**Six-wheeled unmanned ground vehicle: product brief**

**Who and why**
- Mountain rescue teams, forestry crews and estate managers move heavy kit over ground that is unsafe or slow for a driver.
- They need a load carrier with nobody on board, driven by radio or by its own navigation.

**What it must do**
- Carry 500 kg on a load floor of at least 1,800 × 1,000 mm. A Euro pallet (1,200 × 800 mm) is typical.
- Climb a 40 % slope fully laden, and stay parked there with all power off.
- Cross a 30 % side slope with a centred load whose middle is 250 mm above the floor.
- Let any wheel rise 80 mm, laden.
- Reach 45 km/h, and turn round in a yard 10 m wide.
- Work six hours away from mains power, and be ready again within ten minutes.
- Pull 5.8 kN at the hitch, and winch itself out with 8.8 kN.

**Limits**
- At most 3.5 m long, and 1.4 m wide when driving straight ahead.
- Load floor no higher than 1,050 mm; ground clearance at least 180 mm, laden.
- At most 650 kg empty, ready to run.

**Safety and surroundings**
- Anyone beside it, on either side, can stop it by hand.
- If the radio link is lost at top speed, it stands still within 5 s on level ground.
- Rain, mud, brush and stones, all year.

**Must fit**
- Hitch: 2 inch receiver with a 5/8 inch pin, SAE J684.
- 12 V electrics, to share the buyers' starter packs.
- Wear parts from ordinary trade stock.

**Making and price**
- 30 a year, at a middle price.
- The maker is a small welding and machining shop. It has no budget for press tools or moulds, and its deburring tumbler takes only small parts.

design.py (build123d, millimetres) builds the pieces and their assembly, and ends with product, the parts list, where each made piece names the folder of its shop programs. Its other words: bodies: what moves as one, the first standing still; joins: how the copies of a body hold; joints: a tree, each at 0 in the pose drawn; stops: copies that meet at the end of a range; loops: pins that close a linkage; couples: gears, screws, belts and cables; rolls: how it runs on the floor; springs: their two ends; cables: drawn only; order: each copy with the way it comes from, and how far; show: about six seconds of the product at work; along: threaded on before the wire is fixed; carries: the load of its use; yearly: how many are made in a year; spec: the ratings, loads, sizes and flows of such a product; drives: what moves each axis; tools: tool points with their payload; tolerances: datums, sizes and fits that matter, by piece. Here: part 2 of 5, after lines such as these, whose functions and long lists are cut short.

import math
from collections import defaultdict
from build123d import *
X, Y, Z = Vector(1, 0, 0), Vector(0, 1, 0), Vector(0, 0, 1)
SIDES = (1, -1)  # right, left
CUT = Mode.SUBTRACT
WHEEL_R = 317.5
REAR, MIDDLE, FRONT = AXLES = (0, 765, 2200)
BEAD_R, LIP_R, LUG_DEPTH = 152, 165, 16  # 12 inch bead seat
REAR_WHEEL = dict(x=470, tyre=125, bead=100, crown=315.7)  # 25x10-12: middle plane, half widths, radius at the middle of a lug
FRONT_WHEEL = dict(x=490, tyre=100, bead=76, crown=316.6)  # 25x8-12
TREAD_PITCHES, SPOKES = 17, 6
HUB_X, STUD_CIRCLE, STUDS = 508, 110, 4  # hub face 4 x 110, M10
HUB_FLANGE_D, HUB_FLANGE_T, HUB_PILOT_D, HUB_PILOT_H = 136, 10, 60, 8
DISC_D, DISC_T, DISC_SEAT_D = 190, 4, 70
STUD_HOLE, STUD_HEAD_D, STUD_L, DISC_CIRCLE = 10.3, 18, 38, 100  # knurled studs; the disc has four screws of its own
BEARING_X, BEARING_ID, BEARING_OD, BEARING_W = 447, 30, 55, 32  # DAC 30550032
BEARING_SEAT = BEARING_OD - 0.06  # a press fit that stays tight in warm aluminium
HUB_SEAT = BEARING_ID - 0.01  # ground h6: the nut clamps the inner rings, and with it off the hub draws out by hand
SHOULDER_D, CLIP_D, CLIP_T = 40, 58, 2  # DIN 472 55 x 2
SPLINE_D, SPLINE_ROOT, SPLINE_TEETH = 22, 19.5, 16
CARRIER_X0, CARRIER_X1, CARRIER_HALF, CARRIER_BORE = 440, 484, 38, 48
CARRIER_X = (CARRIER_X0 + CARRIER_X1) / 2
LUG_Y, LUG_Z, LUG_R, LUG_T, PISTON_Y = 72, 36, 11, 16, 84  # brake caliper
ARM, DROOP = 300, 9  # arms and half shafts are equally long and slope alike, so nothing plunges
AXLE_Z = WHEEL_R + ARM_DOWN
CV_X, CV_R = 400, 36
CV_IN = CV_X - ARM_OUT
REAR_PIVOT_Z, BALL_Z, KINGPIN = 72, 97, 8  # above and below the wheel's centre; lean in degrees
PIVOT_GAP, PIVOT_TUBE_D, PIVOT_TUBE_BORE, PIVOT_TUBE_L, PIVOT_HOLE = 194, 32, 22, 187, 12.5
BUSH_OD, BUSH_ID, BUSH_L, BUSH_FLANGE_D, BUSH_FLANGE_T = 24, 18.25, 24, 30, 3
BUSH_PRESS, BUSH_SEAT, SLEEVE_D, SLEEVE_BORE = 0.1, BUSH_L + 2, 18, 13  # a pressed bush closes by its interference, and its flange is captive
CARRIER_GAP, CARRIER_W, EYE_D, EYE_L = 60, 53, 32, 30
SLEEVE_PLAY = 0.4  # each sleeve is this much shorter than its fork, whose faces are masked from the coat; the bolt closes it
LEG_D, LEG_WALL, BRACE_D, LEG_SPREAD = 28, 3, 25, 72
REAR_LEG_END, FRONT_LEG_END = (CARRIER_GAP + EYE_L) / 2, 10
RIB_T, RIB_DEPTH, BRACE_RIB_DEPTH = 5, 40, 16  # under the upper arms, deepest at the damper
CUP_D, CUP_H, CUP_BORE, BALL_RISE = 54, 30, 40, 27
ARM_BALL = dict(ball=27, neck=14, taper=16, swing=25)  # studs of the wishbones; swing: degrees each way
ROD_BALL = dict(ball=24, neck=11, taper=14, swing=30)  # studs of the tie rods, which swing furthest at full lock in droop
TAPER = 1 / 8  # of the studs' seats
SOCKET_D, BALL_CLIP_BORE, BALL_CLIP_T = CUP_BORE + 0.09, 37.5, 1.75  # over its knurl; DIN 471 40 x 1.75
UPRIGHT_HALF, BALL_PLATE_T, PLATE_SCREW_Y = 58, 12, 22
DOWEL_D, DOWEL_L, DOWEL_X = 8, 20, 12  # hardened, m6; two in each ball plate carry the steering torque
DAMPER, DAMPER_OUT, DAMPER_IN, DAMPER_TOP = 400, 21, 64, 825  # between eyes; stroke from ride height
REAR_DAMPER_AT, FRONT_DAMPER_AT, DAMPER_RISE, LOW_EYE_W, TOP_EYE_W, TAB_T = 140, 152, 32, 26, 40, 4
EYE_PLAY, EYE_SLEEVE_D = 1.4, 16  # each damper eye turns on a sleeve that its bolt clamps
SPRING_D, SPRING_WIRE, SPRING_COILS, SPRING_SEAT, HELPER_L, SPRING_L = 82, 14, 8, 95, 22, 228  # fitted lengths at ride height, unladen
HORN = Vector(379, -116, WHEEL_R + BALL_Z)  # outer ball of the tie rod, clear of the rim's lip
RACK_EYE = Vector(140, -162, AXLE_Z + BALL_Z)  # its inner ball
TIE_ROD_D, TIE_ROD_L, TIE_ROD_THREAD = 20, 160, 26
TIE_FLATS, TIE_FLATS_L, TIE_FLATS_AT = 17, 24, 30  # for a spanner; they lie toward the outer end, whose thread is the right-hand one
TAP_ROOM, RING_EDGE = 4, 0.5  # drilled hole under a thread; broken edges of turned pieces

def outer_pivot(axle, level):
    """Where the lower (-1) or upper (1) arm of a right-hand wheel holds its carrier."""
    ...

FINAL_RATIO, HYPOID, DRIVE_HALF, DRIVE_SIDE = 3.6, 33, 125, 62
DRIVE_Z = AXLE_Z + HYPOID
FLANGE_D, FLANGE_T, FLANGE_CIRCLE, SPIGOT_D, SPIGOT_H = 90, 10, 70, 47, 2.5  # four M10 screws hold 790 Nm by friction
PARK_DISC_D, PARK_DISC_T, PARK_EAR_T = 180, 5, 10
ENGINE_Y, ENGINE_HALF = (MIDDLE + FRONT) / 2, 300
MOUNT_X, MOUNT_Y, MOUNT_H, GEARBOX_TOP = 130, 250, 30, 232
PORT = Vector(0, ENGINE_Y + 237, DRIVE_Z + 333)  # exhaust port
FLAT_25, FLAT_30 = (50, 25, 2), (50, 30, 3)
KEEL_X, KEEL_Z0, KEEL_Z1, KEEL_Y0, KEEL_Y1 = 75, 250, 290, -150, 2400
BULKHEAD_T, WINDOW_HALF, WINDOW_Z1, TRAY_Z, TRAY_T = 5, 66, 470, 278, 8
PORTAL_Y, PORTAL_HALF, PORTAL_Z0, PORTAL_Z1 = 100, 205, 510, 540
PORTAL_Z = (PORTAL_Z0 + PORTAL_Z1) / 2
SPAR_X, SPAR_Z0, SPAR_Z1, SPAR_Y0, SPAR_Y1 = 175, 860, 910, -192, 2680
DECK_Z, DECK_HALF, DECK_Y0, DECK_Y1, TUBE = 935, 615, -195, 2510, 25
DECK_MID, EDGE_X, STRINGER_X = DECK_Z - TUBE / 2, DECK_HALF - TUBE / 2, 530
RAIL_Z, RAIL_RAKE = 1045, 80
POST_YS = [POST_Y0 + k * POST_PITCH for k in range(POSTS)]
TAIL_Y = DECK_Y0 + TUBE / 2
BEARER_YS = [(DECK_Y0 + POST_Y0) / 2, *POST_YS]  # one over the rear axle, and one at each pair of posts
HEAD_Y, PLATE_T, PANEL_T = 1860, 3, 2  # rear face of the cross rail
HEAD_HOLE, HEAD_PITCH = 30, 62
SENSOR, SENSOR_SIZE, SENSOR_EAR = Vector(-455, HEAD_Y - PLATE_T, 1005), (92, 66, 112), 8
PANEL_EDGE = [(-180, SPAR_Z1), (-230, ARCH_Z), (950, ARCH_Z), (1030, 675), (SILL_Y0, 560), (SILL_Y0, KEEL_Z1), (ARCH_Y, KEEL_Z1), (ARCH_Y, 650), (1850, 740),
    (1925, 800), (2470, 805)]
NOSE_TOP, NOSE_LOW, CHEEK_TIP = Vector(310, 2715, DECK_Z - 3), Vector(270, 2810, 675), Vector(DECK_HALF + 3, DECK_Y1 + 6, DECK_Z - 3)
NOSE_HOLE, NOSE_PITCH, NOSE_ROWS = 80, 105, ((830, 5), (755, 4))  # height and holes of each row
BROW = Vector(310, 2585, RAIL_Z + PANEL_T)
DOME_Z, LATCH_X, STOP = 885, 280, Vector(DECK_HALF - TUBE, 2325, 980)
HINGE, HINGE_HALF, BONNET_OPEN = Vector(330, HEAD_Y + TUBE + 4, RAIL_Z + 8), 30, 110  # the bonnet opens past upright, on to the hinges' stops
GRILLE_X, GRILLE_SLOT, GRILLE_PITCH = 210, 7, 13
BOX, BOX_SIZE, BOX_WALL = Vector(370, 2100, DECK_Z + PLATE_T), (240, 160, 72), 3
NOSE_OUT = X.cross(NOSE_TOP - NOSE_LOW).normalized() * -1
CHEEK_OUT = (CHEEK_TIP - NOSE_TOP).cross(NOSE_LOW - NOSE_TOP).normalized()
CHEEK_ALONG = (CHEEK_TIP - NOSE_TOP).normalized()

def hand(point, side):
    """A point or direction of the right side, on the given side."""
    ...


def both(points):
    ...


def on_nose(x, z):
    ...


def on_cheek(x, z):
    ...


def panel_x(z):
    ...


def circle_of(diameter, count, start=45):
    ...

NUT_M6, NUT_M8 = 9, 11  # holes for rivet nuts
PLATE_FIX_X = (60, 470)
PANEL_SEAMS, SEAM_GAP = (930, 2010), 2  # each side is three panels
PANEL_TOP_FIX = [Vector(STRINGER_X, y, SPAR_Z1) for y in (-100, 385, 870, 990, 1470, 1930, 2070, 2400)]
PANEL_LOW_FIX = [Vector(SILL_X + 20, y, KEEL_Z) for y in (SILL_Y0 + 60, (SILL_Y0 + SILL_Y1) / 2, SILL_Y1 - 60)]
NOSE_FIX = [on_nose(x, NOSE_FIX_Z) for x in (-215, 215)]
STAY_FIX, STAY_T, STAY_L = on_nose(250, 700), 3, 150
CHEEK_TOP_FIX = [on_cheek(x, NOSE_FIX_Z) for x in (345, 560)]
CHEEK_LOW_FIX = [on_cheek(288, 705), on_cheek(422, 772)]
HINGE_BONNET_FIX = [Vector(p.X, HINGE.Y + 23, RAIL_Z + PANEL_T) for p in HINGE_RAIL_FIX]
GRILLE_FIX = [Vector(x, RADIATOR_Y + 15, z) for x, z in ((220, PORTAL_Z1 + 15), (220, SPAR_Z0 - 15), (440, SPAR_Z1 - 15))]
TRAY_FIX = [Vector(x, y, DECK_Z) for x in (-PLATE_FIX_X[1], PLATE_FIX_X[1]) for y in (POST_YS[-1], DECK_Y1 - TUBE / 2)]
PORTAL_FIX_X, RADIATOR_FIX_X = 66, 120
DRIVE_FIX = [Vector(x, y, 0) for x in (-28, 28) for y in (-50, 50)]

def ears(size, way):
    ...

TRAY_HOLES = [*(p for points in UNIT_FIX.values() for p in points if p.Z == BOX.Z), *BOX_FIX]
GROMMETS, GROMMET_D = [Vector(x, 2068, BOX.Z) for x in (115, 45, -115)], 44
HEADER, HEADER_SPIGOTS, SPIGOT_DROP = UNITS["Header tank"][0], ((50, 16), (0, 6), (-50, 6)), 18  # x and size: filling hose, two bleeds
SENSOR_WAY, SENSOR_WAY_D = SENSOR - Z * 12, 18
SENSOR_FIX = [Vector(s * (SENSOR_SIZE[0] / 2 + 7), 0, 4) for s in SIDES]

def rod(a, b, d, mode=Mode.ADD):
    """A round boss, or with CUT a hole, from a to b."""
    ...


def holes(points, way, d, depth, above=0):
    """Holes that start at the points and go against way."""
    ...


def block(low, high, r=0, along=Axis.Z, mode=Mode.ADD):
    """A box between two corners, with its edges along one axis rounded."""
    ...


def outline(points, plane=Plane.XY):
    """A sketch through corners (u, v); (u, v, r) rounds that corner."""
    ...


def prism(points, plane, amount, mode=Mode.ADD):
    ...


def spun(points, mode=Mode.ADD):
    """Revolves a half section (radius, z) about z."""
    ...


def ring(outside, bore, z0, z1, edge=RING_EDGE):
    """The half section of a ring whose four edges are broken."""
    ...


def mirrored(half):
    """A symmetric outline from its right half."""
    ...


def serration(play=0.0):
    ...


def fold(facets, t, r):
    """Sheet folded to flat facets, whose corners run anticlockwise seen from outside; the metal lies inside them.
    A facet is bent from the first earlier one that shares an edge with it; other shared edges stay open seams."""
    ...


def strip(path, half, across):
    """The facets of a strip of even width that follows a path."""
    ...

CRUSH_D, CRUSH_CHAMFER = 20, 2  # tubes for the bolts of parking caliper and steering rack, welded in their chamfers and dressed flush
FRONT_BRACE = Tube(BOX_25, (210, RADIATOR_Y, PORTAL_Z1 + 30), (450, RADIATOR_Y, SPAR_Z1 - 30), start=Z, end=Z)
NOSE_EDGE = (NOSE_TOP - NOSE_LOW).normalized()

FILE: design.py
# ---------------------------------------------------------------- skin: folded aluminium
def tread_plate(side):
    """One half of the deck, turned up and perforated at its head; the left one carries the sensor housing."""
    half, top = (DECK_HALF - TUBE - 2 - SEAM_GAP * (side > 0)) / 2, DECK_Z + PLATE_T
    face, middle = HEAD_Y - PLATE_T, side * (DECK_HALF - TUBE - 2 - half)
    with BuildPart() as part:
        fold(strip([(middle, DECK_Y0, top), (middle, face, top), (middle, face, RAIL_Z)], half, -X), PLATE_T, PLATE_T + 1)
        holes([(side * x, y, top) for x in PLATE_FIX_X for y in (TAIL_Y, *BEARER_YS[:-1])], Z, 6.6, PLATE_T)
        vents = [Vector(side * (40 + HEAD_PITCH * (k + row / 2)), face, top + 36 + 32 * row) for row in (0, 1) for k in range(9)]
        holes([p for p in vents if abs(p.X - SENSOR.X) > 80 and abs(p.X) < 2 * half - 25], -Y, HEAD_HOLE, PLATE_T)
        if side < 0:
            holes([SENSOR + p for p in SENSOR_FIX], -Y, 4.5, PLATE_T)
            holes([SENSOR_WAY], -Y, SENSOR_WAY_D, PLATE_T)
    return part.part


def make_tread_plate(): return tread_plate(-1)
def make_right_tread_plate(): return tread_plate(1)


def side_panel(k, side):
    """Tail (0), middle (1) or front (2) panel. The side leans in from deck to sill, with a flange under the stringer, one on the sill and one behind the cheek."""
    flat = lambda y, z: Vector(panel_x(z), y, z)
    edge = [flat(*p) for p in PANEL_EDGE]
    low, high, top = on_cheek(panel_x(750), 750), on_cheek(panel_x(885), 885), flat(DECK_Y1 - 45, SPAR_Z1)
    drop = Z * PANEL_T
    rear, top = flat(PANEL_EDGE[0][0], SPAR_Z1 - PANEL_T), flat(top.Y, SPAR_Z1 - PANEL_T)
    main = [rear, *edge[1:], flat(2600, 750), low, high, flat(DECK_Y1 + 10, 885), flat(top.Y + 10, 872), top]
    out = Vector(STRINGER_X + 14 - rear.X, 0, 0)
    with BuildPart() as part:
        fold([main, [rear, top, top + out - Y * 15, rear + out + Y * 15], [edge[6], edge[5], edge[5] - Z * 36, edge[6] - Z * 36],
            [high, low, on_cheek(low.X - 32, 757), on_cheek(high.X - 38, 878)]], PANEL_T, PANEL_T + 1)
        holes([p - drop for p in PANEL_TOP_FIX], -Z, 7, PANEL_T)
        holes([p + X * PANEL_T for p in PANEL_LOW_FIX], X, 7, PANEL_T)
        holes(CHEEK_LOW_FIX[1:], CHEEK_OUT, 7, PANEL_T)
        for seam, y in enumerate(PANEL_SEAMS):
            way = Y if seam < k else -Y
            split(bisect_by=Plane(Y * y + way * SEAM_GAP / 2, z_dir=way), keep=Keep.TOP)
        if side < 0:
            mirror(about=Plane.YZ, mode=Mode.REPLACE)
    return part.part


def make_right_tail_panel(): return side_panel(0, 1)
def make_right_panel(): return side_panel(1, 1)
def make_right_front_panel(): return side_panel(2, 1)
def make_left_tail_panel(): return side_panel(0, -1)
def make_left_panel(): return side_panel(1, -1)
def make_left_front_panel(): return side_panel(2, -1)


LATCH_LOW, LATCH_HIGH = 60, 25  # from the bonnet's front edge to the latch's screws
BONNET_FRONT = NOSE_TOP + Z * 3
BONNET_UP = (BROW - BONNET_FRONT).normalized()
BONNET_OUT = BONNET_UP.cross(X)


def make_nose():
    """Perforated for the radiator's air, with a flange behind each cheek."""
    step = NOSE_LOW + NOSE_EDGE * (885 - NOSE_LOW.Z) / NOSE_EDGE.Z
    top = NOSE_TOP - X * 3
    flange = [step, NOSE_LOW, on_cheek(NOSE_LOW.X + 32, 692), on_cheek(step.X + 26, 875)]
    with BuildPart() as part:
        fold([[hand(top, -1), top, step, NOSE_LOW, hand(NOSE_LOW, -1), hand(step, -1)], flange[1::-1] + flange[:1:-1], [hand(p, -1) for p in flange]], PANEL_T,
            PANEL_T + 1)
        holes([on_nose((k - (count - 1) / 2) * NOSE_PITCH, z) for z, count in NOSE_ROWS for k in range(count)], NOSE_OUT, NOSE_HOLE, PANEL_T)
        holes([on_nose(0, DOME_Z)], NOSE_OUT, 12.5, PANEL_T)
        holes(NOSE_FIX + both([STAY_FIX]), NOSE_OUT, 7, PANEL_T)
        holes([on_nose(s * LATCH_X, NOSE_TOP.Z - LATCH_LOW) for s in SIDES], NOSE_OUT, 4.5, PANEL_T)
        for side in SIDES:
            holes([hand(CHEEK_LOW_FIX[0], side)], hand(CHEEK_OUT, side), 7, PANEL_T)
    return part.part


CHEEK_PLANE = Plane(NOSE_TOP + CHEEK_OUT * PANEL_T / 2, x_dir=CHEEK_ALONG, z_dir=CHEEK_OUT)


def make_cheek():
    own = lambda p: tuple(CHEEK_PLANE.to_local_coords(p))[:2]
    with BuildPart() as part:
        prism([(*own(p), 3) for p in (NOSE_TOP, NOSE_LOW, on_cheek(452, 742), on_cheek(CHEEK_TIP.X, 905), CHEEK_TIP)], Plane.XY.offset(-PANEL_T / 2), PANEL_T)
        holes([(*own(p), PANEL_T / 2) for p in CHEEK_TOP_FIX + CHEEK_LOW_FIX], Z, 7, PANEL_T)
    return part.part


def make_bonnet():
    """Hinged on the cross rail, it lies on the side rails; the brow and two facets a side fall to the nose."""
    front, shoulder, tip = BONNET_FRONT, Vector(DECK_HALF, DECK_Y1 - RAIL_RAKE + 4, BROW.Z), Vector(DECK_HALF, DECK_Y1 + 8, DECK_Z + 3)
    back = Vector(DECK_HALF, HINGE.Y + 4, BROW.Z)
    left = lambda facet: [hand(p, -1) for p in reversed(facet)]
    corner, flank = [BROW, shoulder, front], [front, shoulder, tip]
    with BuildPart() as part:
        fold([[back, shoulder, BROW, *left([back, shoulder, BROW])], [hand(BROW, -1), BROW, front, hand(front, -1)], corner, left(corner), flank, left(flank)],
            PANEL_T, PANEL_T + 1)
        holes(both(HINGE_BONNET_FIX), Z, 7, PANEL_T)
        holes([Vector(s * LATCH_X, front.Y, front.Z) + BONNET_UP * LATCH_HIGH for s in SIDES], BONNET_OUT, 4.5, PANEL_T)
    return part.part


def make_nose_stay():
    """Its tab lies behind a lower corner of the nose, with the screw at the origin; it reaches back to the bumper post."""
    post = SPAR_X + 15 - STAY_FIX.X
    with BuildPart() as part:
        fold(strip([(12, 0, 0), (post, 0, 0), (post, -STAY_L, 0)], 12, Z), STAY_T, STAY_T)
        holes([Vector()], Y, 7, STAY_T)
    return part.part


def make_bay_floor():
    with BuildPart() as part:
        block((-STRINGER_X - 10, POST_YS[-1] - 25, DECK_Z), (STRINGER_X + 10, DECK_Y1, BOX.Z), 10)
        holes([p + Z * PLATE_T for p in TRAY_FIX], Z, 7, PLATE_T)
        holes(TRAY_HOLES, Z, NUT_M6, PLATE_T)
        holes(GROMMETS, Z, GROMMET_D, PLATE_T)
        for x, d in HEADER_SPIGOTS:
            holes([HEADER + X * x], Z, d + 10, PLATE_T)
    return part.part


def make_grille():
    """Fills the corner between the radiator and a front brace; its x and y are the vehicle's x and z."""
    low, high = FRONT_BRACE.plane.origin, FRONT_BRACE.plane.origin + FRONT_BRACE.way * FRONT_BRACE.length
    brace_x = lambda z: low.X + (high.X - low.X) * (z - low.Z) / (high.Z - low.Z)
    with BuildPart() as part:
        prism([(GRILLE_X, PORTAL_Z1 + 3, 3), (low.X + 22, PORTAL_Z1 + 3, 3), (low.X + 22, low.Z + 8), (high.X + 16, high.Z), (high.X + 16, SPAR_Z1 - 3, 3),
            (GRILLE_X, SPAR_Z1 - 3, 3)], Plane.XY.offset(-PANEL_T / 2), PANEL_T)
        with BuildSketch(Plane.XY.offset(-PANEL_T / 2)):
            for z in range(int(low.Z) + 68, int(high.Z), GRILLE_PITCH):
                x0, x1 = GRILLE_X + 22, brace_x(z) - 14
                with Locations(((x0 + x1) / 2, z)):
                    SlotOverall(x1 - x0, GRILLE_SLOT)
        extrude(amount=PANEL_T, mode=CUT)
        holes([(p.X, p.Z, PANEL_T / 2) for p in GRILLE_FIX], Z, 7, PANEL_T)
    return part.part


def make_sensor_housing():
    """A hood over the deck camera, open below; its back lies on the tread plate's head."""
    wide, deep, high = SENSOR_SIZE
    with BuildPart() as part:
        with BuildSketch(Plane.XY.offset(-22)):
            with Locations((0, -deep / 2)):
                RectangleRounded(wide, deep, 6)
        with BuildSketch(Plane.XY.offset(high)):
            with Locations((0, 4 - deep / 2)):
                RectangleRounded(wide - 10, deep - 8, 6)
        loft()
        fillet(part.edges().group_by(Axis.Z)[-1], 4)
        block((9 - wide / 2, 11 - deep, -22), (wide / 2 - 9, -4, high - 4), 3, mode=CUT)
        block((-wide / 2 - 14, -SENSOR_EAR, -8), (8 - wide / 2, 0, 16), 4, Axis.Y)
        block((wide / 2 - 8, -SENSOR_EAR, -8), (wide / 2 + 14, 0, 16), 4, Axis.Y)
        holes(SENSOR_FIX, Y, 4.5, SENSOR_EAR)
        block((-14, -4, -22), (14, 0, 2), mode=CUT)  # cable way
        holes([(0, -deep / 2, high)], Z, 8.5, 4)
        holes([(0, -deep, 70)], -Y, 12.5, 12)
        holes([(0, -deep, 70)], -Y, 26, 7)
    return part.part


# ---------------------------------------------------------------- wishbones, in their own frame: x along the arm, y along its pivot
def leg_line(end):
    """Length and splay of a leg that runs from the pivot tube to `end` beside the arm's middle."""
    return math.hypot(ARM, LEG_SPREAD - end), math.degrees(math.atan2(LEG_SPREAD - end, ARM))


def leg_notches(end):
    """What a leg (along x, from 0) is notched to: a point of the axis, its direction and the diameter."""
    length, splay = leg_line(end)
    across = Y.rotate(Axis.Z, splay)
    outer = (Vector(length, 0, 0), across, EYE_D) if end == REAR_LEG_END else (Vector(length, 0, 0) - across * end, Z, CUP_D)
    return [(Vector(), across, PIVOT_TUBE_D), outer]


def brace_notches(end, at):
    half, splay = LEG_SPREAD - (LEG_SPREAD - end) * at / ARM, leg_line(end)[1]
    return [(X * half * s, Y.rotate(Axis.Z, -splay * s), LEG_D) for s in (-1, 1)]


def notched_span(notches, d):
    """Where the tube is sawn: at the notches' tips, or just past them."""
    reach = [math.sqrt(big**2 - d**2) / 2 * (0.35 if big == CUP_D else 1) for _, _, big in notches]
    return round(notches[0][0].X + reach[0], 1), round(notches[1][0].X - reach[1], 1)


def notched(notches, d):
    start, end = notched_span(notches, d)
    with BuildPart() as part:
        with BuildSketch(Plane.YZ.offset(start)):
            Circle(d / 2)
            Circle(d / 2 - LEG_WALL, mode=CUT)
        extrude(amount=end - start)
        for at, along, big in notches:
            rod(at - along * 30, at + along * 30, big, CUT)
    return part.part


def make_tandem_leg(): return notched(leg_notches(REAR_LEG_END), LEG_D)
def make_front_leg(): return notched(leg_notches(FRONT_LEG_END), LEG_D)
def make_tandem_arm_brace(): return notched(brace_notches(REAR_LEG_END, REAR_DAMPER_AT), BRACE_D)
def make_front_arm_brace(): return notched(brace_notches(FRONT_LEG_END, FRONT_DAMPER_AT), BRACE_D)


def rib(start, end, deepest, depth, tube_d):
    """A plate on edge under a tube that runs along x; y points away from the tube."""
    foot = tube_d / 2
    with BuildPart() as part:
        prism([(start, foot), (end, foot), (end, foot + 5), (deepest + 18, foot + depth, 20), (deepest - 18, foot + depth, 20), (start, foot + 5)],
            Plane.XY.offset(-RIB_T / 2), RIB_T)
    return part.part


def make_tandem_leg_rib(): return rib(26, ARM - 30, REAR_DAMPER_AT, RIB_DEPTH, LEG_D)
def make_front_leg_rib(): return rib(26, ARM - 42, FRONT_DAMPER_AT, RIB_DEPTH, LEG_D)
def make_brace_rib(): return rib(-42, 42, 0, BRACE_RIB_DEPTH, BRACE_D)


def turned_ring(outside, bore, length):
    with BuildPart() as part:
        spun(ring(outside, bore, -length / 2, length / 2))
    return part.part


def make_arm_eye(): return turned_ring(EYE_D, PIVOT_HOLE, EYE_L)
def make_ball_cup(): return turned_ring(CUP_D, CUP_BORE, CUP_H)
def make_long_sleeve(): return turned_ring(SLEEVE_D, SLEEVE_BORE, PIVOT_GAP - SLEEVE_PLAY)
def make_short_sleeve(): return turned_ring(SLEEVE_D, SLEEVE_BORE, CARRIER_GAP - SLEEVE_PLAY)
def make_eye_sleeve(fork): return turned_ring(EYE_SLEEVE_D, 10.2, fork - SLEEVE_PLAY)


def make_crush_tube():
    r, half = CRUSH_D / 2, FLAT_30[0] / 2
    end = [(r, half - CRUSH_CHAMFER), (r - CRUSH_CHAMFER, half), (SLEEVE_BORE / 2 + RING_EDGE, half), (SLEEVE_BORE / 2, half - RING_EDGE)]
    with BuildPart() as part:
        spun([*end, *((u, -z) for u, z in reversed(end))])
    return part.part


def make_pivot_tube():
    half = PIVOT_TUBE_L / 2
    waist = [(BUSH_OD / 2, half - BUSH_SEAT), (PIVOT_TUBE_BORE / 2, half - BUSH_SEAT - 0.6)]  # the seat ends in the drill's cone
    with BuildPart() as part:
        spun([*ring(PIVOT_TUBE_D, BUSH_OD, -half, half)[:-1], *waist, *((r, -z) for r, z in reversed(waist)), (BUSH_OD / 2, RING_EDGE - half)])
    return part.part


BUSH_PROFILE = [((BUSH_OD + BUSH_PRESS) / 2 - 0.8, -BUSH_L), ((BUSH_OD + BUSH_PRESS) / 2, 0.8 - BUSH_L), ((BUSH_OD + BUSH_PRESS) / 2, 0), (BUSH_FLANGE_D / 2, 0),
    (BUSH_FLANGE_D / 2, BUSH_FLANGE_T)]


def make_bush():
    with BuildPart() as part:
        spun([(BUSH_ID / 2, -BUSH_L), *BUSH_PROFILE, (BUSH_ID / 2, BUSH_FLANGE_T)])
    return part.part


def make_damper_tab():
    with BuildPart() as part:
        prism(mirrored([(19, 0), (19, DAMPER_RISE + 17, 16)]), Plane.XY.offset(-TAB_T / 2), TAB_T)
        holes([(0, 0, TAB_T / 2)], Z, BRACE_D, TAB_T)
        holes([(0, DAMPER_RISE, TAB_T / 2)], Z, 10.5, TAB_T)
    return part.part


# ---------------------------------------------------------------- carriers and hubs: z along the axle, outward; x forward
CARRIER_T, BEARING_FLOOR = CARRIER_X1 - CARRIER_X0, BEARING_X - CARRIER_X0
LUG_STEP, PISTON_ROOM, PLATE_TAP = 50, 22, 22
CLIP_Z, CLIP_GROOVE = BEARING_FLOOR + BEARING_W, CLIP_T + 0.15
CALIPER_FIX = [Vector(LUG_Y, s * LUG_Z, 0) for s in SIDES]
DOWEL_DRILL, DOWEL_SEAT = DOWEL_D - 0.2, DOWEL_L / 2 + 1
DOWEL_BORE, DOWEL_SLIP = DOWEL_D - 0.02, DOWEL_D + 0.03  # both H7: the knuckle holds the dowels, and the plates slip over them


def carrier_outline(steered):
    """The lugs for the caliper, and flats for the ball plates or bosses for the arm pivots."""
    lug = [(PISTON_Y - PISTON_ROOM, PISTON_ROOM, 14), (LUG_Y + LUG_R + 1, PISTON_ROOM, 8), (LUG_Y + LUG_R + 1, LUG_Z + LUG_R, LUG_R)]
    if steered:
        half = [*lug, (CARRIER_HALF + 8, LUG_Z + LUG_R, 10), (CARRIER_HALF - 3, UPRIGHT_HALF, 4), (-CARRIER_HALF, UPRIGHT_HALF, 6)]
    else:
        top = REAR_PIVOT_Z + 18
        half = [*lug, (CARRIER_W / 2, LUG_Z + LUG_R, 8.5), (CARRIER_W / 2, top, 1), (-CARRIER_W / 2, top, 1), (-CARRIER_W / 2, 42, 20), (-CARRIER_HALF, 22, 20)]
    return outline([*half, *((u, -v, r) for u, v, r in reversed(half))])


def carrier(steered):
    with BuildPart() as part:
        extrude(carrier_outline(steered), CARRIER_T, dir=Z)
        block((LUG_STEP, -60, 0), (100, 60, CARRIER_T - LUG_T), mode=CUT)
        spun([(0, 0), (CARRIER_BORE / 2, 0), (CARRIER_BORE / 2, BEARING_FLOOR), (BEARING_SEAT / 2, BEARING_FLOOR), (BEARING_SEAT / 2, CARRIER_T - 0.5),
            (BEARING_SEAT / 2 + 0.5, CARRIER_T), (0, CARRIER_T)], CUT)
        rod(Z * CLIP_Z, Z * (CLIP_Z + CLIP_GROOVE), CLIP_D, CUT)
        holes(CALIPER_FIX, -Z, 9, CARRIER_T)
        for s in SIDES:
            if steered:
                mouths = [(u * PLATE_SCREW_Y, s * UPRIGHT_HALF, CARRIER_T / 2) for u in SIDES]
                holes(mouths, Y * s, 10, PLATE_TAP)
                holes(mouths, Y * s, 8.5, PLATE_TAP + TAP_ROOM)
                mouths = [(0, s * UPRIGHT_HALF, CARRIER_T / 2 + u * DOWEL_X) for u in SIDES]
                holes(mouths, Y * s, DOWEL_BORE, DOWEL_SEAT)
                holes(mouths, Y * s, DOWEL_DRILL, DOWEL_SEAT + 2)
            else:
                holes([(CARRIER_W / 2, s * REAR_PIVOT_Z, CARRIER_T / 2)], X, BUSH_OD, CARRIER_W)
    return part.part


def make_tandem_carrier(): return carrier(False)
def make_front_knuckle(): return carrier(True)


def ball_plate_holes():
    """Mouth and diameter of the holes for two screws and two dowels."""
    return [((x, y, BALL_PLATE_T / 2), d) for s in SIDES for x, y, d in ((CARRIER_X, s * PLATE_SCREW_Y, 10.5), (CARRIER_X + s * DOWEL_X, 0, DOWEL_SLIP))]


def taper_seats(level, side=1):
    """Mouth and diameter of the ball studs' seats, which are widest on the plate's +z face."""
    seats = [(outer_pivot(FRONT, level).X, 0, ARM_BALL), (HORN.X, side * HORN.Y, ROD_BALL)][: 1 + (level > 0)]
    return [(Vector(x, y, BALL_PLATE_T / 2), stud["taper"]) for x, y, stud in seats]


def taper_seat(mouth, way, d):
    add(Solid.make_cone(d / 2, (d - TAPER * BALL_PLATE_T) / 2, BALL_PLATE_T, Plane(mouth, z_dir=-way)), mode=CUT)


def ball_plate(level, side=1):
    """Dowelled and bolted on a knuckle; the upper one reaches back to the tie rod."""
    ball, edge = outer_pivot(FRONT, level).X, CARRIER_HALF - 3
    reach = [(ball - 19, 20, 16), (HORN.X - 15, HORN.Y - 18, 14), (HORN.X + 18, HORN.Y - 18, 14), (ball + 25, -edge, 20)] if level > 0 else [(ball - 19, 19, 14),
        (ball - 19, -19, 14), (CARRIER_X0, -edge, 10)]
    corners = [(CARRIER_X1, -edge, 8), (CARRIER_X1, edge, 8), (CARRIER_X0, edge, 10), *reach]
    with BuildPart() as part:
        prism([(u, side * v, r) for u, v, r in corners], Plane.XY.offset(-BALL_PLATE_T / 2), BALL_PLATE_T)
        for mouth, d in ball_plate_holes():
            holes([mouth], Z, d, BALL_PLATE_T)
        for mouth, d in taper_seats(level, side):
            taper_seat(mouth, Z, d)
    return part.part


def make_ball_plate(): return ball_plate(-1)
def make_steering_plate(): return ball_plate(1)
def make_left_steering_plate(): return ball_plate(1, -1)


DISC_FIX = circle_of(DISC_CIRCLE, STUDS, 0)
HUB_SHOULDER = BEARING_X + BEARING_W - HUB_X
HUB_END = HUB_SHOULDER - BEARING_W + 0.5  # short of the bearing's face, so that the nut clamps the inner rings
HUB_FRONT = [(HUB_PILOT_D / 2 - 1, HUB_PILOT_H), (HUB_PILOT_D / 2, HUB_PILOT_H - 1), (HUB_PILOT_D / 2, 0), (HUB_FLANGE_D / 2 - 0.5, 0), (HUB_FLANGE_D / 2, -0.5)]
HUB_BACK = [(HUB_SEAT / 2 - 1, HUB_END), (HUB_SEAT / 2, HUB_END + 1), (HUB_SEAT / 2, HUB_SHOULDER), (SHOULDER_D / 2, HUB_SHOULDER), (SHOULDER_D / 2, -22),
    (SHOULDER_D / 2 + 6, -16),
            (DISC_SEAT_D / 2 - 0.6, -16), (DISC_SEAT_D / 2 - 0.1, -15.5), (DISC_SEAT_D / 2 - 0.1, -HUB_FLANGE_T), (HUB_FLANGE_D / 2 - 0.5,
                -HUB_FLANGE_T), (HUB_FLANGE_D / 2, 0.5 - HUB_FLANGE_T)]


def make_hub():
    with BuildPart() as part:
        spun([(0, HUB_END), *HUB_BACK, *reversed(HUB_FRONT), (0, HUB_PILOT_H)])
        prism(serration(), Plane.XY.offset(HUB_END), HUB_PILOT_H - HUB_END, CUT)
        holes(circle_of(STUD_CIRCLE, STUDS), Z, STUD_HOLE, HUB_FLANGE_T)
        holes(DISC_FIX, Z, 8, HUB_FLANGE_T)
    return part.part


def brake_disc(d, t, bore, stock, *patterns):
    """stock: what the grinder takes off each face; patterns: (points, diameter)."""
    with BuildPart() as part:
        rod(-Z * (t + stock), Z * stock, d)
        for points, across in (([Vector()], bore), *patterns, (circle_of(d - 22, 12, 0) + circle_of(d - 42, 12, 15), 7)):
            holes(points, Z, across, t + stock, above=stock)
    return part.part


def make_brake_disc(stock=0):
    return brake_disc(DISC_D, DISC_T, DISC_SEAT_D + 0.2, stock, (DISC_FIX, 8.5), (circle_of(STUD_CIRCLE, STUDS), STUD_HEAD_D + 2))


def make_parking_disc(stock=0, bore=SPIGOT_D):
    return brake_disc(PARK_DISC_D, PARK_DISC_T, bore, stock, (circle_of(FLANGE_CIRCLE, 4), 10.5))


def make_tie_rod():
    r, half = TIE_ROD_D / 2, TIE_ROD_L / 2
    with BuildPart() as part:
        spun([(0, -half), (r - 1, -half), (r, 1 - half), (r, half - 1), (r - 1, half), (0, half)])
        for s in SIDES:
            holes([Z * half * s], Z * s, 12, TIE_ROD_THREAD)
            holes([Z * half * s], Z * s, 10.2, TIE_ROD_THREAD + TAP_ROOM)
        with Locations(*((s * (TIE_FLATS / 2 + r), 0, TIE_FLATS_AT) for s in SIDES)):
            Box(TIE_ROD_D, TIE_ROD_D, TIE_FLATS_L, mode=CUT)
    return part.part


# ---------------------------------------------------------------- bought running gear; tyre valves are left out
REAR_LUGS = [[(50, -7), (62, 7), (14, 60), (-14, 52)], [(6, 68), (-20, 98), (-26, 135), (-66, 135), (-56, 90), (-22, 59)]]  # (along the tread, across it)
FRONT_LUGS = [[(30, -6), (58, -2), (40, 30), (8, 26)], [(4, 34), (34, 40), (10, 68), (-24, 60)], [(-30, 68), (2, 76), (-8, 110), (-50, 110)],
    [(34, 76), (58, 70), (52, 110), (22, 110)]]


def tyre_section(size, layer):
    """Half sections (radius, z) of the carcass, of the lugs' tops and roots, and of the air inside."""
    r, top, half, bead = WHEEL_R - LUG_DEPTH, size["crown"], size["tyre"], size["bead"]
    side = {
        "carcass": [(BEAD_R, bead), (LIP_R + 1, bead), (182, bead + 12), (204, half - 6), (230, half - 3), (252, half - 7), (r - 34, half - 15), (r - 22, half - 28),
            (r - 12, half * 0.6), (r - 4, half * 0.33), (r, 0)],
        "top": [(240, half - 2), (top - 44, half), (top - 26, half - 11), (top - 12, half * 0.64), (top - 3, half * 0.3), (top, half * 0.1)],
        "root": [(200, half - 12), (249, half - 12), (r - 28, half - 31), (r - 9.5, half * 0.3)],
        "air": [(BEAD_R, bead - 9), (170, bead - 9), (208, half - 16), (247, half - 16), (r - 31, half - 34), (r - 12, half * 0.3)],
    }[layer]
    return outline([*side, *((u, -v) for u, v in reversed(side) if v)], Plane.XZ)


def tyre(size, lugs):
    """Chevron lugs, staggered by half a pitch; the chevrons point along y at the tread's +x."""
    section = lambda layer: tyre_section(size, layer)
    with BuildPart() as blocks:
        for lug in lugs:
            middle = sum(along for along, _ in lug) / len(lug)
            with BuildPart(mode=Mode.PRIVATE) as one:
                prism([(along - middle, across) for along, across in lug], Plane.YZ.offset(WHEEL_R - 72), 80)
                extrude(section("top") - section("root"), 60, both=True, mode=Mode.INTERSECT)
            add(one.part.rotate(Axis.Z, math.degrees(middle / WHEEL_R)))
    rows = (blocks.part, mirror(blocks.part, Plane.XY))
    with BuildPart() as part:
        revolve(section("carcass") - section("air"), Axis.Z)
        add([rows[k % 2].rotate(Axis.Z, 180 * k / TREAD_PITCHES) for k in range(2 * TREAD_PITCHES)])
    return part.part


def make_rear_tyre(): return tyre(REAR_WHEEL, REAR_LUGS)
def make_front_tyre(): return tyre(FRONT_WHEEL, FRONT_LUGS)

RIM_T, RIM_FACE_R, CAP_Z, CAP_BARB = 14, 72, 36, 0.6


def rim(size):
    """Cast wheel with six forked spokes; z = 0 is the hub face."""
    inner, outer = (size["x"] - HUB_X + s * size["bead"] for s in (-1, 1))
    barrel = [(BEAD_R - 6, inner - 8), (LIP_R, inner - 8, 3), (LIP_R, inner), (BEAD_R, inner), (BEAD_R, outer - 62), (BEAD_R - 13, outer - 54),
        (BEAD_R - 13, outer - 30), (BEAD_R, outer - 22),
              (BEAD_R, outer), (LIP_R, outer), (LIP_R, outer + 8, 3), (BEAD_R - 3, outer + 8)]
    bore = HUB_PILOT_D / 2 + 0.1
    groove = [(bore, CAP_Z - 6), (bore + 1, CAP_Z - 6), (bore + 1, CAP_Z - 11), (bore, CAP_Z - 11)]  # for the cap's barb
    dish = [(BEAD_R - 7, outer - 4), (100, outer - 4, 60), (68, RIM_T + 14), (66, RIM_T), (42, RIM_T), (38, CAP_Z), (bore, CAP_Z), *groove, (bore, 0), (RIM_FACE_R, 0),
        (86, 26), (116, outer - 22),
            (BEAD_R - 19, outer - 24), (BEAD_R - 19, outer - 58), (BEAD_R - 6, outer - 66)]
    with BuildPart() as part:
        spun(barrel + dish)
        for k in range(SPOKES):
            plane = Plane.XY.rotated((0, 0, 360 * k / SPOKES))
            prism([(74, -20, 6), (122, -42, 7), (134, 0, 60), (122, 42, 7), (74, 20, 6)], plane, outer + 8, CUT)
            prism([(92, 0, 2), (131, -11, 3), (131, 11, 3)], plane.rotated((0, 0, 180 / SPOKES)), outer + 8, CUT)
        holes([p + Z * RIM_T for p in circle_of(STUD_CIRCLE, STUDS)], Z, 11, RIM_T)
    return part.part


def make_rear_rim(): return rim(REAR_WHEEL)
def make_front_rim(): return rim(FRONT_WHEEL)


def make_hub_cap():
    r = HUB_PILOT_D / 2
    with BuildPart() as part:
        spun([(r - 2, -10), (r - 0.5, -10), (r + CAP_BARB, -7), (r + CAP_BARB, -6.1), (r, -6.1), (r, 0), (36, 0), (32, 22, 5), (0, 24), (0, 22), (r - 2, 20)])
    return part.part


def bearing_ring(inner):
    pitch = (BEARING_ID + BEARING_OD) / 4
    with BuildPart() as part:
        spun(ring(2 * pitch - 1, BEARING_ID, 0, BEARING_W) if inner else ring(BEARING_OD, 2 * pitch + 3.5, 0, BEARING_W))
        with Locations(*[(0, 0, BEARING_W / 2 + 7 * s) for s in SIDES]):
            Torus(pitch, 3.5 if inner else 3.55, mode=Mode.ADD if inner else CUT)
    return part.part


def make_bearing_inner(): return bearing_ring(True)
def make_bearing_outer(): return bearing_ring(False)


def split_ring(outside, bore, t, gap):
    with BuildPart() as part:
        spun([(bore / 2, 0), (outside / 2, 0), (outside / 2, t), (bore / 2, t)])
        block((0, -gap / 2, 0), (outside, gap / 2, t), mode=CUT)
    return part.part


def make_circlip(): return split_ring(CLIP_D, BEARING_OD - 5, CLIP_T, 12)
def make_ball_circlip(): return split_ring(CUP_BORE + 7, BALL_CLIP_BORE, BALL_CLIP_T, 4)


CV_BORE, CV_BALL, CV_MOUTH, SHAFT_D, PLUNGE, STUB_D = 28, 21, 10, 22, 6, 18
INNER_SHOULDER, INNER_SPLINE, SNAP_AT, SNAP_T = CV_IN - DRIVE_SIDE - 2, 40, 34, 0.8  # the snap ring springs out behind the socket's splines
# Castle nuts, DIN 935, by thread: height of the hexagon, whole height, crown, and the split pin with its height over the bearing face
CASTLE = {12: (10, 15, 16, 3.2, 12), 18: (15, 21, 25, 4, 17.5)}
HUB_WASHER_T = 3


def cv_housing(shoulder, spline, thread=0, plunge=0):
    """A ball joint's bell about the origin, with its splined stub along z; in a plunging one the race is straight."""
    with BuildPart() as part:
        Sphere(CV_R)
        rod(Z * 20, Z * shoulder, SHOULDER_D)
        prism(serration(0.03), Plane.XY.offset(shoulder), spline)
        if thread:
            rod(Z * (shoulder + spline), Z * (shoulder + spline + thread), STUB_D)
            pin = Z * (HUB_X + HUB_PILOT_H + HUB_WASHER_T + CASTLE[STUB_D][4] - CV_X)
            rod(pin - X * STUB_D, pin + X * STUB_D, CASTLE[STUB_D][3], CUT)
        if plunge:
            rod(-Z * CV_MOUTH, Z * plunge, 2 * CV_BORE, CUT)
        with Locations((0, 0, plunge)):
            Sphere(CV_BORE, mode=CUT)
        split(bisect_by=Plane.XY.offset(-CV_MOUTH))
    return part.part


STUB_SPLINE, STUB_THREAD = HUB_X + HUB_PILOT_H - BEARING_X - 3, 30


def make_outer_joint(): return cv_housing(BEARING_X - CV_X, STUB_SPLINE, STUB_THREAD)
def make_snap_ring(): return split_ring(SPLINE_ROOT + 1.5, SPLINE_ROOT - 2.5, SNAP_T, 5)


def make_inner_joint():
    with BuildPart() as part:
        add(cv_housing(INNER_SHOULDER, INNER_SPLINE, plunge=PLUNGE))
        add(make_plain_ring(SPLINE_D + 4, SPLINE_ROOT - 4, 0, SNAP_T + 0.1).translate(Z * (INNER_SHOULDER + SNAP_AT)), mode=CUT)
    return part.part


def make_joint_cage():
    with BuildPart() as part:
        Sphere(CV_BORE - 0.05, arc_size1=-20, arc_size2=20)
        Sphere(CV_BALL + 0.05, mode=CUT)
    return part.part


def make_half_shaft():
    """The shaft with its two ball stars and boots, from z = 0 to ARM."""
    folds = [(r, 36 + 5.5 * k) for k, r in enumerate((27, 32, 24, 29, 21, 26, 18, 22, 14, 14))]
    boot = [(CV_R + 3.5, -2), (CV_R + 3.5, 10), (32, 27), *folds, (SHAFT_D / 2, folds[-1][1])]
    with BuildPart() as part:
        spun([(0, -2), *boot, *((r, ARM - z) for r, z in reversed(boot)), (0, ARM + 2)])
        with Locations((0, 0, 0), (0, 0, ARM)):
            Sphere(CV_R + 0.3, mode=CUT)
            Sphere(CV_BALL)
        rod(Vector(), Z * ARM, SHAFT_D - 2)
    return part.part


BALL_THREAD, SEAT_WALL, BOOT_T = 17, 2.5, 1.5


def ball_stud(stud):
    """The ball at the origin; the taper points to -z, and ends 1 short of its plate's far face."""
    ball, neck, taper = stud["ball"], stud["neck"], stud["taper"]
    end, boot = 1 - BALL_RISE - BALL_PLATE_T, math.sqrt((ball / 2 + SEAT_WALL + BOOT_T) ** 2 - (neck / 2) ** 2)  # the boot sits on a shoulder
    pin = Z * (end - 1 - CASTLE[12][4])
    with BuildPart() as part:
        Sphere(ball / 2)
        spun([(0, 0), (neck / 2, 0), (neck / 2, -boot), (neck / 2 + 0.8, -boot), (taper / 2, 4 - BALL_RISE), (taper / 2, -BALL_RISE), ((taper + TAPER * (end + BALL_RISE)) / 2, end), (6, end),
            (6, end - BALL_THREAD), (0, end - BALL_THREAD)])
        rod(pin - X * 7, pin + X * 7, CASTLE[12][3], CUT)
    return part.part


def make_ball_stud(): return ball_stud(ARM_BALL)
def make_rod_end_stud(): return ball_stud(ROD_BALL)


def socket_cavity(stud, deep, high=4):
    """The ball's seat, opened as far as the neck needs for its swing, and round it the room for the boot."""
    r = stud["ball"] / 2
    mouth = Z.rotate(Axis.Y, stud["swing"] + math.degrees(math.asin(stud["neck"] / stud["ball"]))) * (r + SEAT_WALL + BOOT_T)
    rod(Z * high, -Z * deep, 2 * (r + SEAT_WALL + BOOT_T) + 0.4, CUT)
    add(Solid.make_sphere(r + SEAT_WALL))
    add(Solid.make_sphere(r + 0.03), mode=CUT)
    spun([(0, 0), (mouth.X, -mouth.Z), (mouth.X, -2 * r), (0, -2 * r)], CUT)


def ball_boot(stud, lip=12):
    """It grips the stud's neck, and covers the socket's mouth at any swing; lip: degrees under the ball's equator."""
    r = stud["ball"] / 2 + SEAT_WALL
    with BuildPart() as part:
        Sphere(r + BOOT_T, arc_size2=-lip, align=None)
        Sphere(r + 0.05, mode=CUT)
        rod(Vector(), -Z * BALL_RISE, stud["neck"], CUT)
    return part.part


def make_ball_socket():
    """The wheel's load presses its flange against the cup; a circlip holds it the other way."""
    r, half, groove = SOCKET_D / 2, CUP_H / 2, BALL_CLIP_T + 0.1
    head = [(BALL_CLIP_BORE / 2, half), (BALL_CLIP_BORE / 2, half + groove), (r - 0.1, half + groove), (r - 0.1, half + 4), (r - 1.1, half + 5), (0, half + 5)]
    with BuildPart() as part:
        spun([(0, -half - 3), (r + 3, -half - 3), (r + 3, -half), (r, -half), (r, half), *head])
        socket_cavity(ARM_BALL, half + 3)
    return part.part


TIE_LENGTH = (HORN - RACK_EYE).length
ROD_END_SHANK = (TIE_LENGTH - TIE_ROD_L) / 2 + 19


def make_rod_end():
    with BuildPart() as part:
        spun([(0, -8), (18, -8), (18, 16, 7), (0, 16)])
        rod(X * 10, X * ROD_END_SHANK, 12)
        socket_cavity(ROD_BALL, 10, high=8)
    return part.part


def make_ball_boot(): return ball_boot(ARM_BALL)
def make_rod_end_boot(): return ball_boot(ROD_BALL, lip=2)


DAMPER_BODY, DAMPER_BORE, PISTON_T, GLAND_T = 245, 40, 16, 20
LOW_SEAT, SPRING_GUIDE = SPRING_SEAT + HELPER_L, SPRING_D / 2 - SPRING_WIRE - 1
TOP_SEAT = LOW_SEAT + SPRING_L


def make_damper_body():
    """Lower eye at the origin, with the spring's adjusting collar."""
    with BuildPart() as part:
        rod(-Y * (LOW_EYE_W - EYE_PLAY) / 2, Y * (LOW_EYE_W - EYE_PLAY) / 2, 28)
        spun([(0, 9), (9, 9), (9, 24), (23, 38), (23, SPRING_SEAT - 14), (32, SPRING_SEAT - 14), (32, SPRING_SEAT - 7), (SPRING_D / 2, SPRING_SEAT - 7),
            (SPRING_D / 2, SPRING_SEAT),
              (SPRING_GUIDE, SPRING_SEAT), (SPRING_GUIDE, SPRING_SEAT + 8), (23, SPRING_SEAT + 8), (23, DAMPER_BODY), (0, DAMPER_BODY)])
        rod(Z * 50, Z * (DAMPER_BODY - GLAND_T), DAMPER_BORE, CUT)
        holes([Z * DAMPER_BODY], Z, 14.1, GLAND_T)
        holes([Y * LOW_EYE_W / 2], Y, EYE_SLEEVE_D + 0.1, LOW_EYE_W)
    return part.part


def make_damper_rod():
    """Piston, rod, bump stop, upper spring seat and eye, as they stand at ride height."""
    piston, bump = DAMPER_BODY - GLAND_T - DAMPER_OUT, DAMPER_BODY + DAMPER_IN
    with BuildPart() as part:
        spun([(0, piston - PISTON_T), (DAMPER_BORE / 2 - 0.05, piston - PISTON_T), (DAMPER_BORE / 2 - 0.05, piston), (7, piston), (7, bump), (15, bump),
            (21, TOP_SEAT - 8), (SPRING_GUIDE, TOP_SEAT - 8), (SPRING_GUIDE, TOP_SEAT),
              (SPRING_D / 2, TOP_SEAT), (SPRING_D / 2, TOP_SEAT + 5), (12, TOP_SEAT + 16), (10, DAMPER - 9), (0, DAMPER - 9)])
        rod((0, (EYE_PLAY - TOP_EYE_W) / 2, DAMPER), (0, (TOP_EYE_W - EYE_PLAY) / 2, DAMPER), 28)
        holes([(0, TOP_EYE_W / 2, DAMPER)], Y, EYE_SLEEVE_D + 0.1, TOP_EYE_W)
    return part.part


def make_helper_spring():
    """Flat wire with its coils shut, under the ring that seats the main spring."""
    r, coil = SPRING_D / 2, (HELPER_L - 4) / 6
    coils = [p for k in range(6) for p in ((r - 3, k * coil), (r - 2, (k + 0.5) * coil))]
    with BuildPart() as part:
        spun([(SPRING_GUIDE + 0.5, 0), *coils, (r - 3, HELPER_L - 4), (r, HELPER_L - 4), (r, HELPER_L), (SPRING_GUIDE, HELPER_L), (SPRING_GUIDE, HELPER_L + 6),
            (23.3, HELPER_L + 6), (23.3, HELPER_L - 4), (SPRING_GUIDE + 0.5, HELPER_L - 4)])
    return part.part


def make_damper_spring():
    """At its fitted length, in half turns, with ground ends."""
    r, turns = (SPRING_D - SPRING_WIRE) / 2, 2 * SPRING_COILS
    ends = [Vector(r * (-1) ** k, 0, SPRING_L * min(max(k - 1, 0), turns) / turns) for k in range(turns + 3)]
    with BuildPart() as part:
        with BuildLine() as coil:
            for k, (a, b) in enumerate(zip(ends, ends[1:])):
                TangentArc(a, b, tangent=Y * (-1) ** k)
        with BuildSketch(Plane(ends[0], z_dir=Y)):
            Circle(SPRING_WIRE / 2)
        sweep(path=coil.line)
        block((-SPRING_D, -SPRING_D, 0), (SPRING_D, SPRING_D, SPRING_L), mode=Mode.INTERSECT)
    return part.part


DISC_Z0 = HUB_X - HUB_FLANGE_T - DISC_T - CARRIER_X1  # the disc's inner face, from the carrier's outer one


def make_caliper():
    """In the carrier's frame, z = 0 on its outer face."""
    with BuildPart() as part:
        prism([(66, -26, 4), (112, -34, 12), (112, 34, 12), (66, 26, 4)], Plane.XY, DISC_Z0 + DISC_T + 10)
        prism([(LUG_Y - 7, -LUG_Z - 9, 6), (LUG_Y + 22, -LUG_Z - 9, 10), (LUG_Y + 22, LUG_Z + 9, 10), (LUG_Y - 7, LUG_Z + 9, 6)], Plane.XY, DISC_Z0 - 1)
        rod((PISTON_Y + 2, 0, -26), (PISTON_Y + 2, 0, 0), 2 * PISTON_ROOM - 4)
        rod((PISTON_Y + 2, 0, -36), (PISTON_Y + 2, 0, -26), 14)  # M10 banjo
        rod(Z * (DISC_Z0 - 0.3), Z * (DISC_Z0 + DISC_T + 0.3), DISC_D + 6, CUT)
        rod(Z * (DISC_Z0 - 1), Z * 40, HUB_FLANGE_D + 4, CUT)
        rod(Z * (DISC_Z0 + DISC_T), Z * 40, 2 * (RIM_FACE_R + 4), CUT)  # clear of the wheel
        holes(CALIPER_FIX, -Z, 8, DISC_Z0 - 1)
    return part.part


PARK_PISTON_Z, PARK_CAN_D = 82, 72


def make_parking_caliper():
    """Disc springs clamp it with 9.5 kN, and oil on a 60 mm piston frees it; about the driveline's axis, y = 0 on the portal tube's rear face."""
    fix = PORTAL_Z - DRIVE_Z
    with BuildPart() as part:
        block((-46, -27, 60), (46, 14, 108), 12, Axis.Y)
        prism(mirrored([(44, 85), (PORTAL_FIX_X + 15, fix - 14, 6), (PORTAL_FIX_X + 15, fix + 13, 10)]), Plane.XZ, PARK_EAR_T)
        rod((0, -80, PARK_PISTON_Z), (0, -27, PARK_PISTON_Z), PARK_CAN_D)
        rod(Y * 0.3, -Y * (PARK_DISC_T + 0.3), PARK_DISC_D + 6, CUT)
        holes(both([(PORTAL_FIX_X, 0, fix)]), Y, 12.5, PARK_EAR_T)
    return part.part


# ---------------------------------------------------------------- bought driveline and engine bay; origins on the axle or the driveline's axis
DRIVE_FLOOR, CROWN_X = TRAY_Z - AXLE_Z, -22


def drive_case(through):
    nose = DRIVE_HALF - FLANGE_T - 8
    with BuildPart() as part:
        rod(-X * 44, X * 44, 160)
        fillet(part.edges().filter_by(GeomType.CIRCLE), 14)
        rod(-X * DRIVE_SIDE, X * DRIVE_SIDE, 80)
        rod((0, -nose, HYPOID), (0, nose if through else 88, HYPOID), 68)
        block((-42, -66, DRIVE_FLOOR), (42, 66, -45), 8)
        rod((20, 0, 70), (20, 0, 92), 14)  # breather
        rod(-X * 38, X * 36, 136, CUT)
        rod(-X * DRIVE_SIDE, X * DRIVE_SIDE, 36.1, CUT)
        rod((0, -nose, HYPOID), (0, nose if through else 80, HYPOID), 22.1, CUT)
        rod((0, -70, HYPOID), (0, 0, HYPOID), 46, CUT)
        holes([p + Z * DRIVE_FLOOR for p in DRIVE_FIX], -Z, 10, 20)
    return part.part


def make_drive_case(): return drive_case(True)
def make_front_drive_case(): return drive_case(False)


def flange(y, way, tapped):
    """A driveline flange whose face lies at y and looks along way. A tapped one has the spigot (h6) that centres its mate (H7)."""
    rod(Y * y, Y * (y - way * FLANGE_T), FLANGE_D)
    holes([(p.X, y, p.Y) for p in circle_of(FLANGE_CIRCLE, 4)], Y * way, 10 if tapped else 10.5, FLANGE_T)
    if tapped:
        rod(Y * y, Y * (y + way * (SPIGOT_H - 0.5)), SPIGOT_D - 0.03)
        add(Solid.make_cone((SPIGOT_D - 0.03) / 2, SPIGOT_D / 2 - 0.5, 0.5, Plane(Y * (y + way * (SPIGOT_H - 0.5)), z_dir=Y * way)))
    else:
        holes([Y * y], Y * way, SPIGOT_D, SPIGOT_H + 0.5)


def pinion_shaft(through):
    with BuildPart() as part:
        rod(-Y * DRIVE_HALF, Y * (DRIVE_HALF if through else 78), 22)
        add(Solid.make_cone(21, 14, 26, Plane(-Y * 62, z_dir=Y)))
        for way in (-1, 1) if through else (-1,):
            rod(Y * way * (DRIVE_HALF - FLANGE_T - 7.9), Y * way * DRIVE_HALF, 42)
            flange(way * DRIVE_HALF, way, True)
    return part.part


def make_pinion_shaft(): return pinion_shaft(True)
def make_front_pinion_shaft(): return pinion_shaft(False)


CROWN_END, CLUTCH_D, CLUTCH_L = DRIVE_SIDE + 2, 30, 50


def splined_socket(way):
    prism(serration(), Plane.XY.offset(CROWN_END * way), -SNAP_AT * way, CUT)
    rod(Z * way * (CROWN_END - SNAP_AT), Z * way * (CROWN_END - INNER_SPLINE - 4), SPLINE_D + 1, CUT)


def crown_wheel(clutched):
    """Along z, with a splined socket at each end, or the race of a roller clutch."""
    with BuildPart() as part:
        spun([(0, -CROWN_END), (18, -CROWN_END), (18, -37.9), (66, -37.9), (66, CROWN_X), (44, CROWN_X), (40, -28), (18, -28), (18, 30), (21, 30), (21, 35.9),
            (18, 35.9), (18, CROWN_END), (0, CROWN_END)])
        for s in SIDES:
            if clutched:
                holes([Z * CROWN_END * s], Z * s, CLUTCH_D + 0.1, CLUTCH_L)
                rod(Z * s * (CROWN_END - CLUTCH_L - 4.1), Z * s * (CROWN_END - CLUTCH_L + 0.1), CLUTCH_D + 3.1, CUT)
            else:
                splined_socket(s)
    return part.part


def make_crown_wheel(): return crown_wheel(False)
def make_front_crown_wheel(): return crown_wheel(True)


def make_clutch_hub():
    """One output of the front drive; it runs ahead of the crown wheel in a turn."""
    root, r = CROWN_END - CLUTCH_L, CLUTCH_D / 2
    with BuildPart() as part:
        spun([(0, root - 4), (r + 1.5, root - 4), (r + 1.5, root), (r, root), (r, CROWN_END), (0, CROWN_END)])
        splined_socket(1)
    return part.part


def propeller_shaft(length):
    """Two universal joints and a sliding spline between two flanges."""
    with BuildPart() as part:
        rod(-Y * (length / 2 - 5), Y * (length / 2 - 5), 26)
        rod(-Y * (length / 2 - 78), Y * (length / 2 - 120), 42)
        rod(Y * (length / 2 - 120), Y * (length / 2 - 78), 34)
        for way in SIDES:
            cross = way * (length / 2 - 44)
            flange(way * length / 2, way, False)
            block((-29, cross - 14, -12), (29, cross + 14, 12), 11, Axis.X)
            block((-12, cross - 14, -29), (12, cross + 14, 29), 11, Axis.Z)
            block((-29, min(cross, cross + way * 35), -10), (29, max(cross, cross + way * 35), 10), 3, Axis.Y)
            block((-10, min(cross, cross - way * 35), -29), (10, max(cross, cross - way * 35), 29), 3, Axis.Y)
    return part.part


def make_tandem_shaft(): return propeller_shaft(MIDDLE - REAR - 2 * DRIVE_HALF)
def make_engine_shaft(): return propeller_shaft(ENGINE_Y - MIDDLE - DRIVE_HALF - ENGINE_HALF)


ENGINE = Vector(0, ENGINE_Y, DRIVE_Z)
FOOT_Z, THROTTLE_Z = KEEL_Z1 + MOUNT_H - DRIVE_Z, 340
FOOT_FIX = [Vector(a * MOUNT_X, b * MOUNT_Y, FOOT_Z) for a in SIDES for b in SIDES]
AIR_BOX_FIX = [Vector(x, -258, GEARBOX_TOP) for x in (-55, 55)]
SHIFTER, SHIFTER_SIZE = Vector(150, -140, GEARBOX_TOP), (84, 96, 88)
SHIFTER_FIX = [SHIFTER + ear for ear in ears(SHIFTER_SIZE, Y)]
PORT_FIX, PORT_T = [PORT + Z * 34 * s for s in SIDES], 8
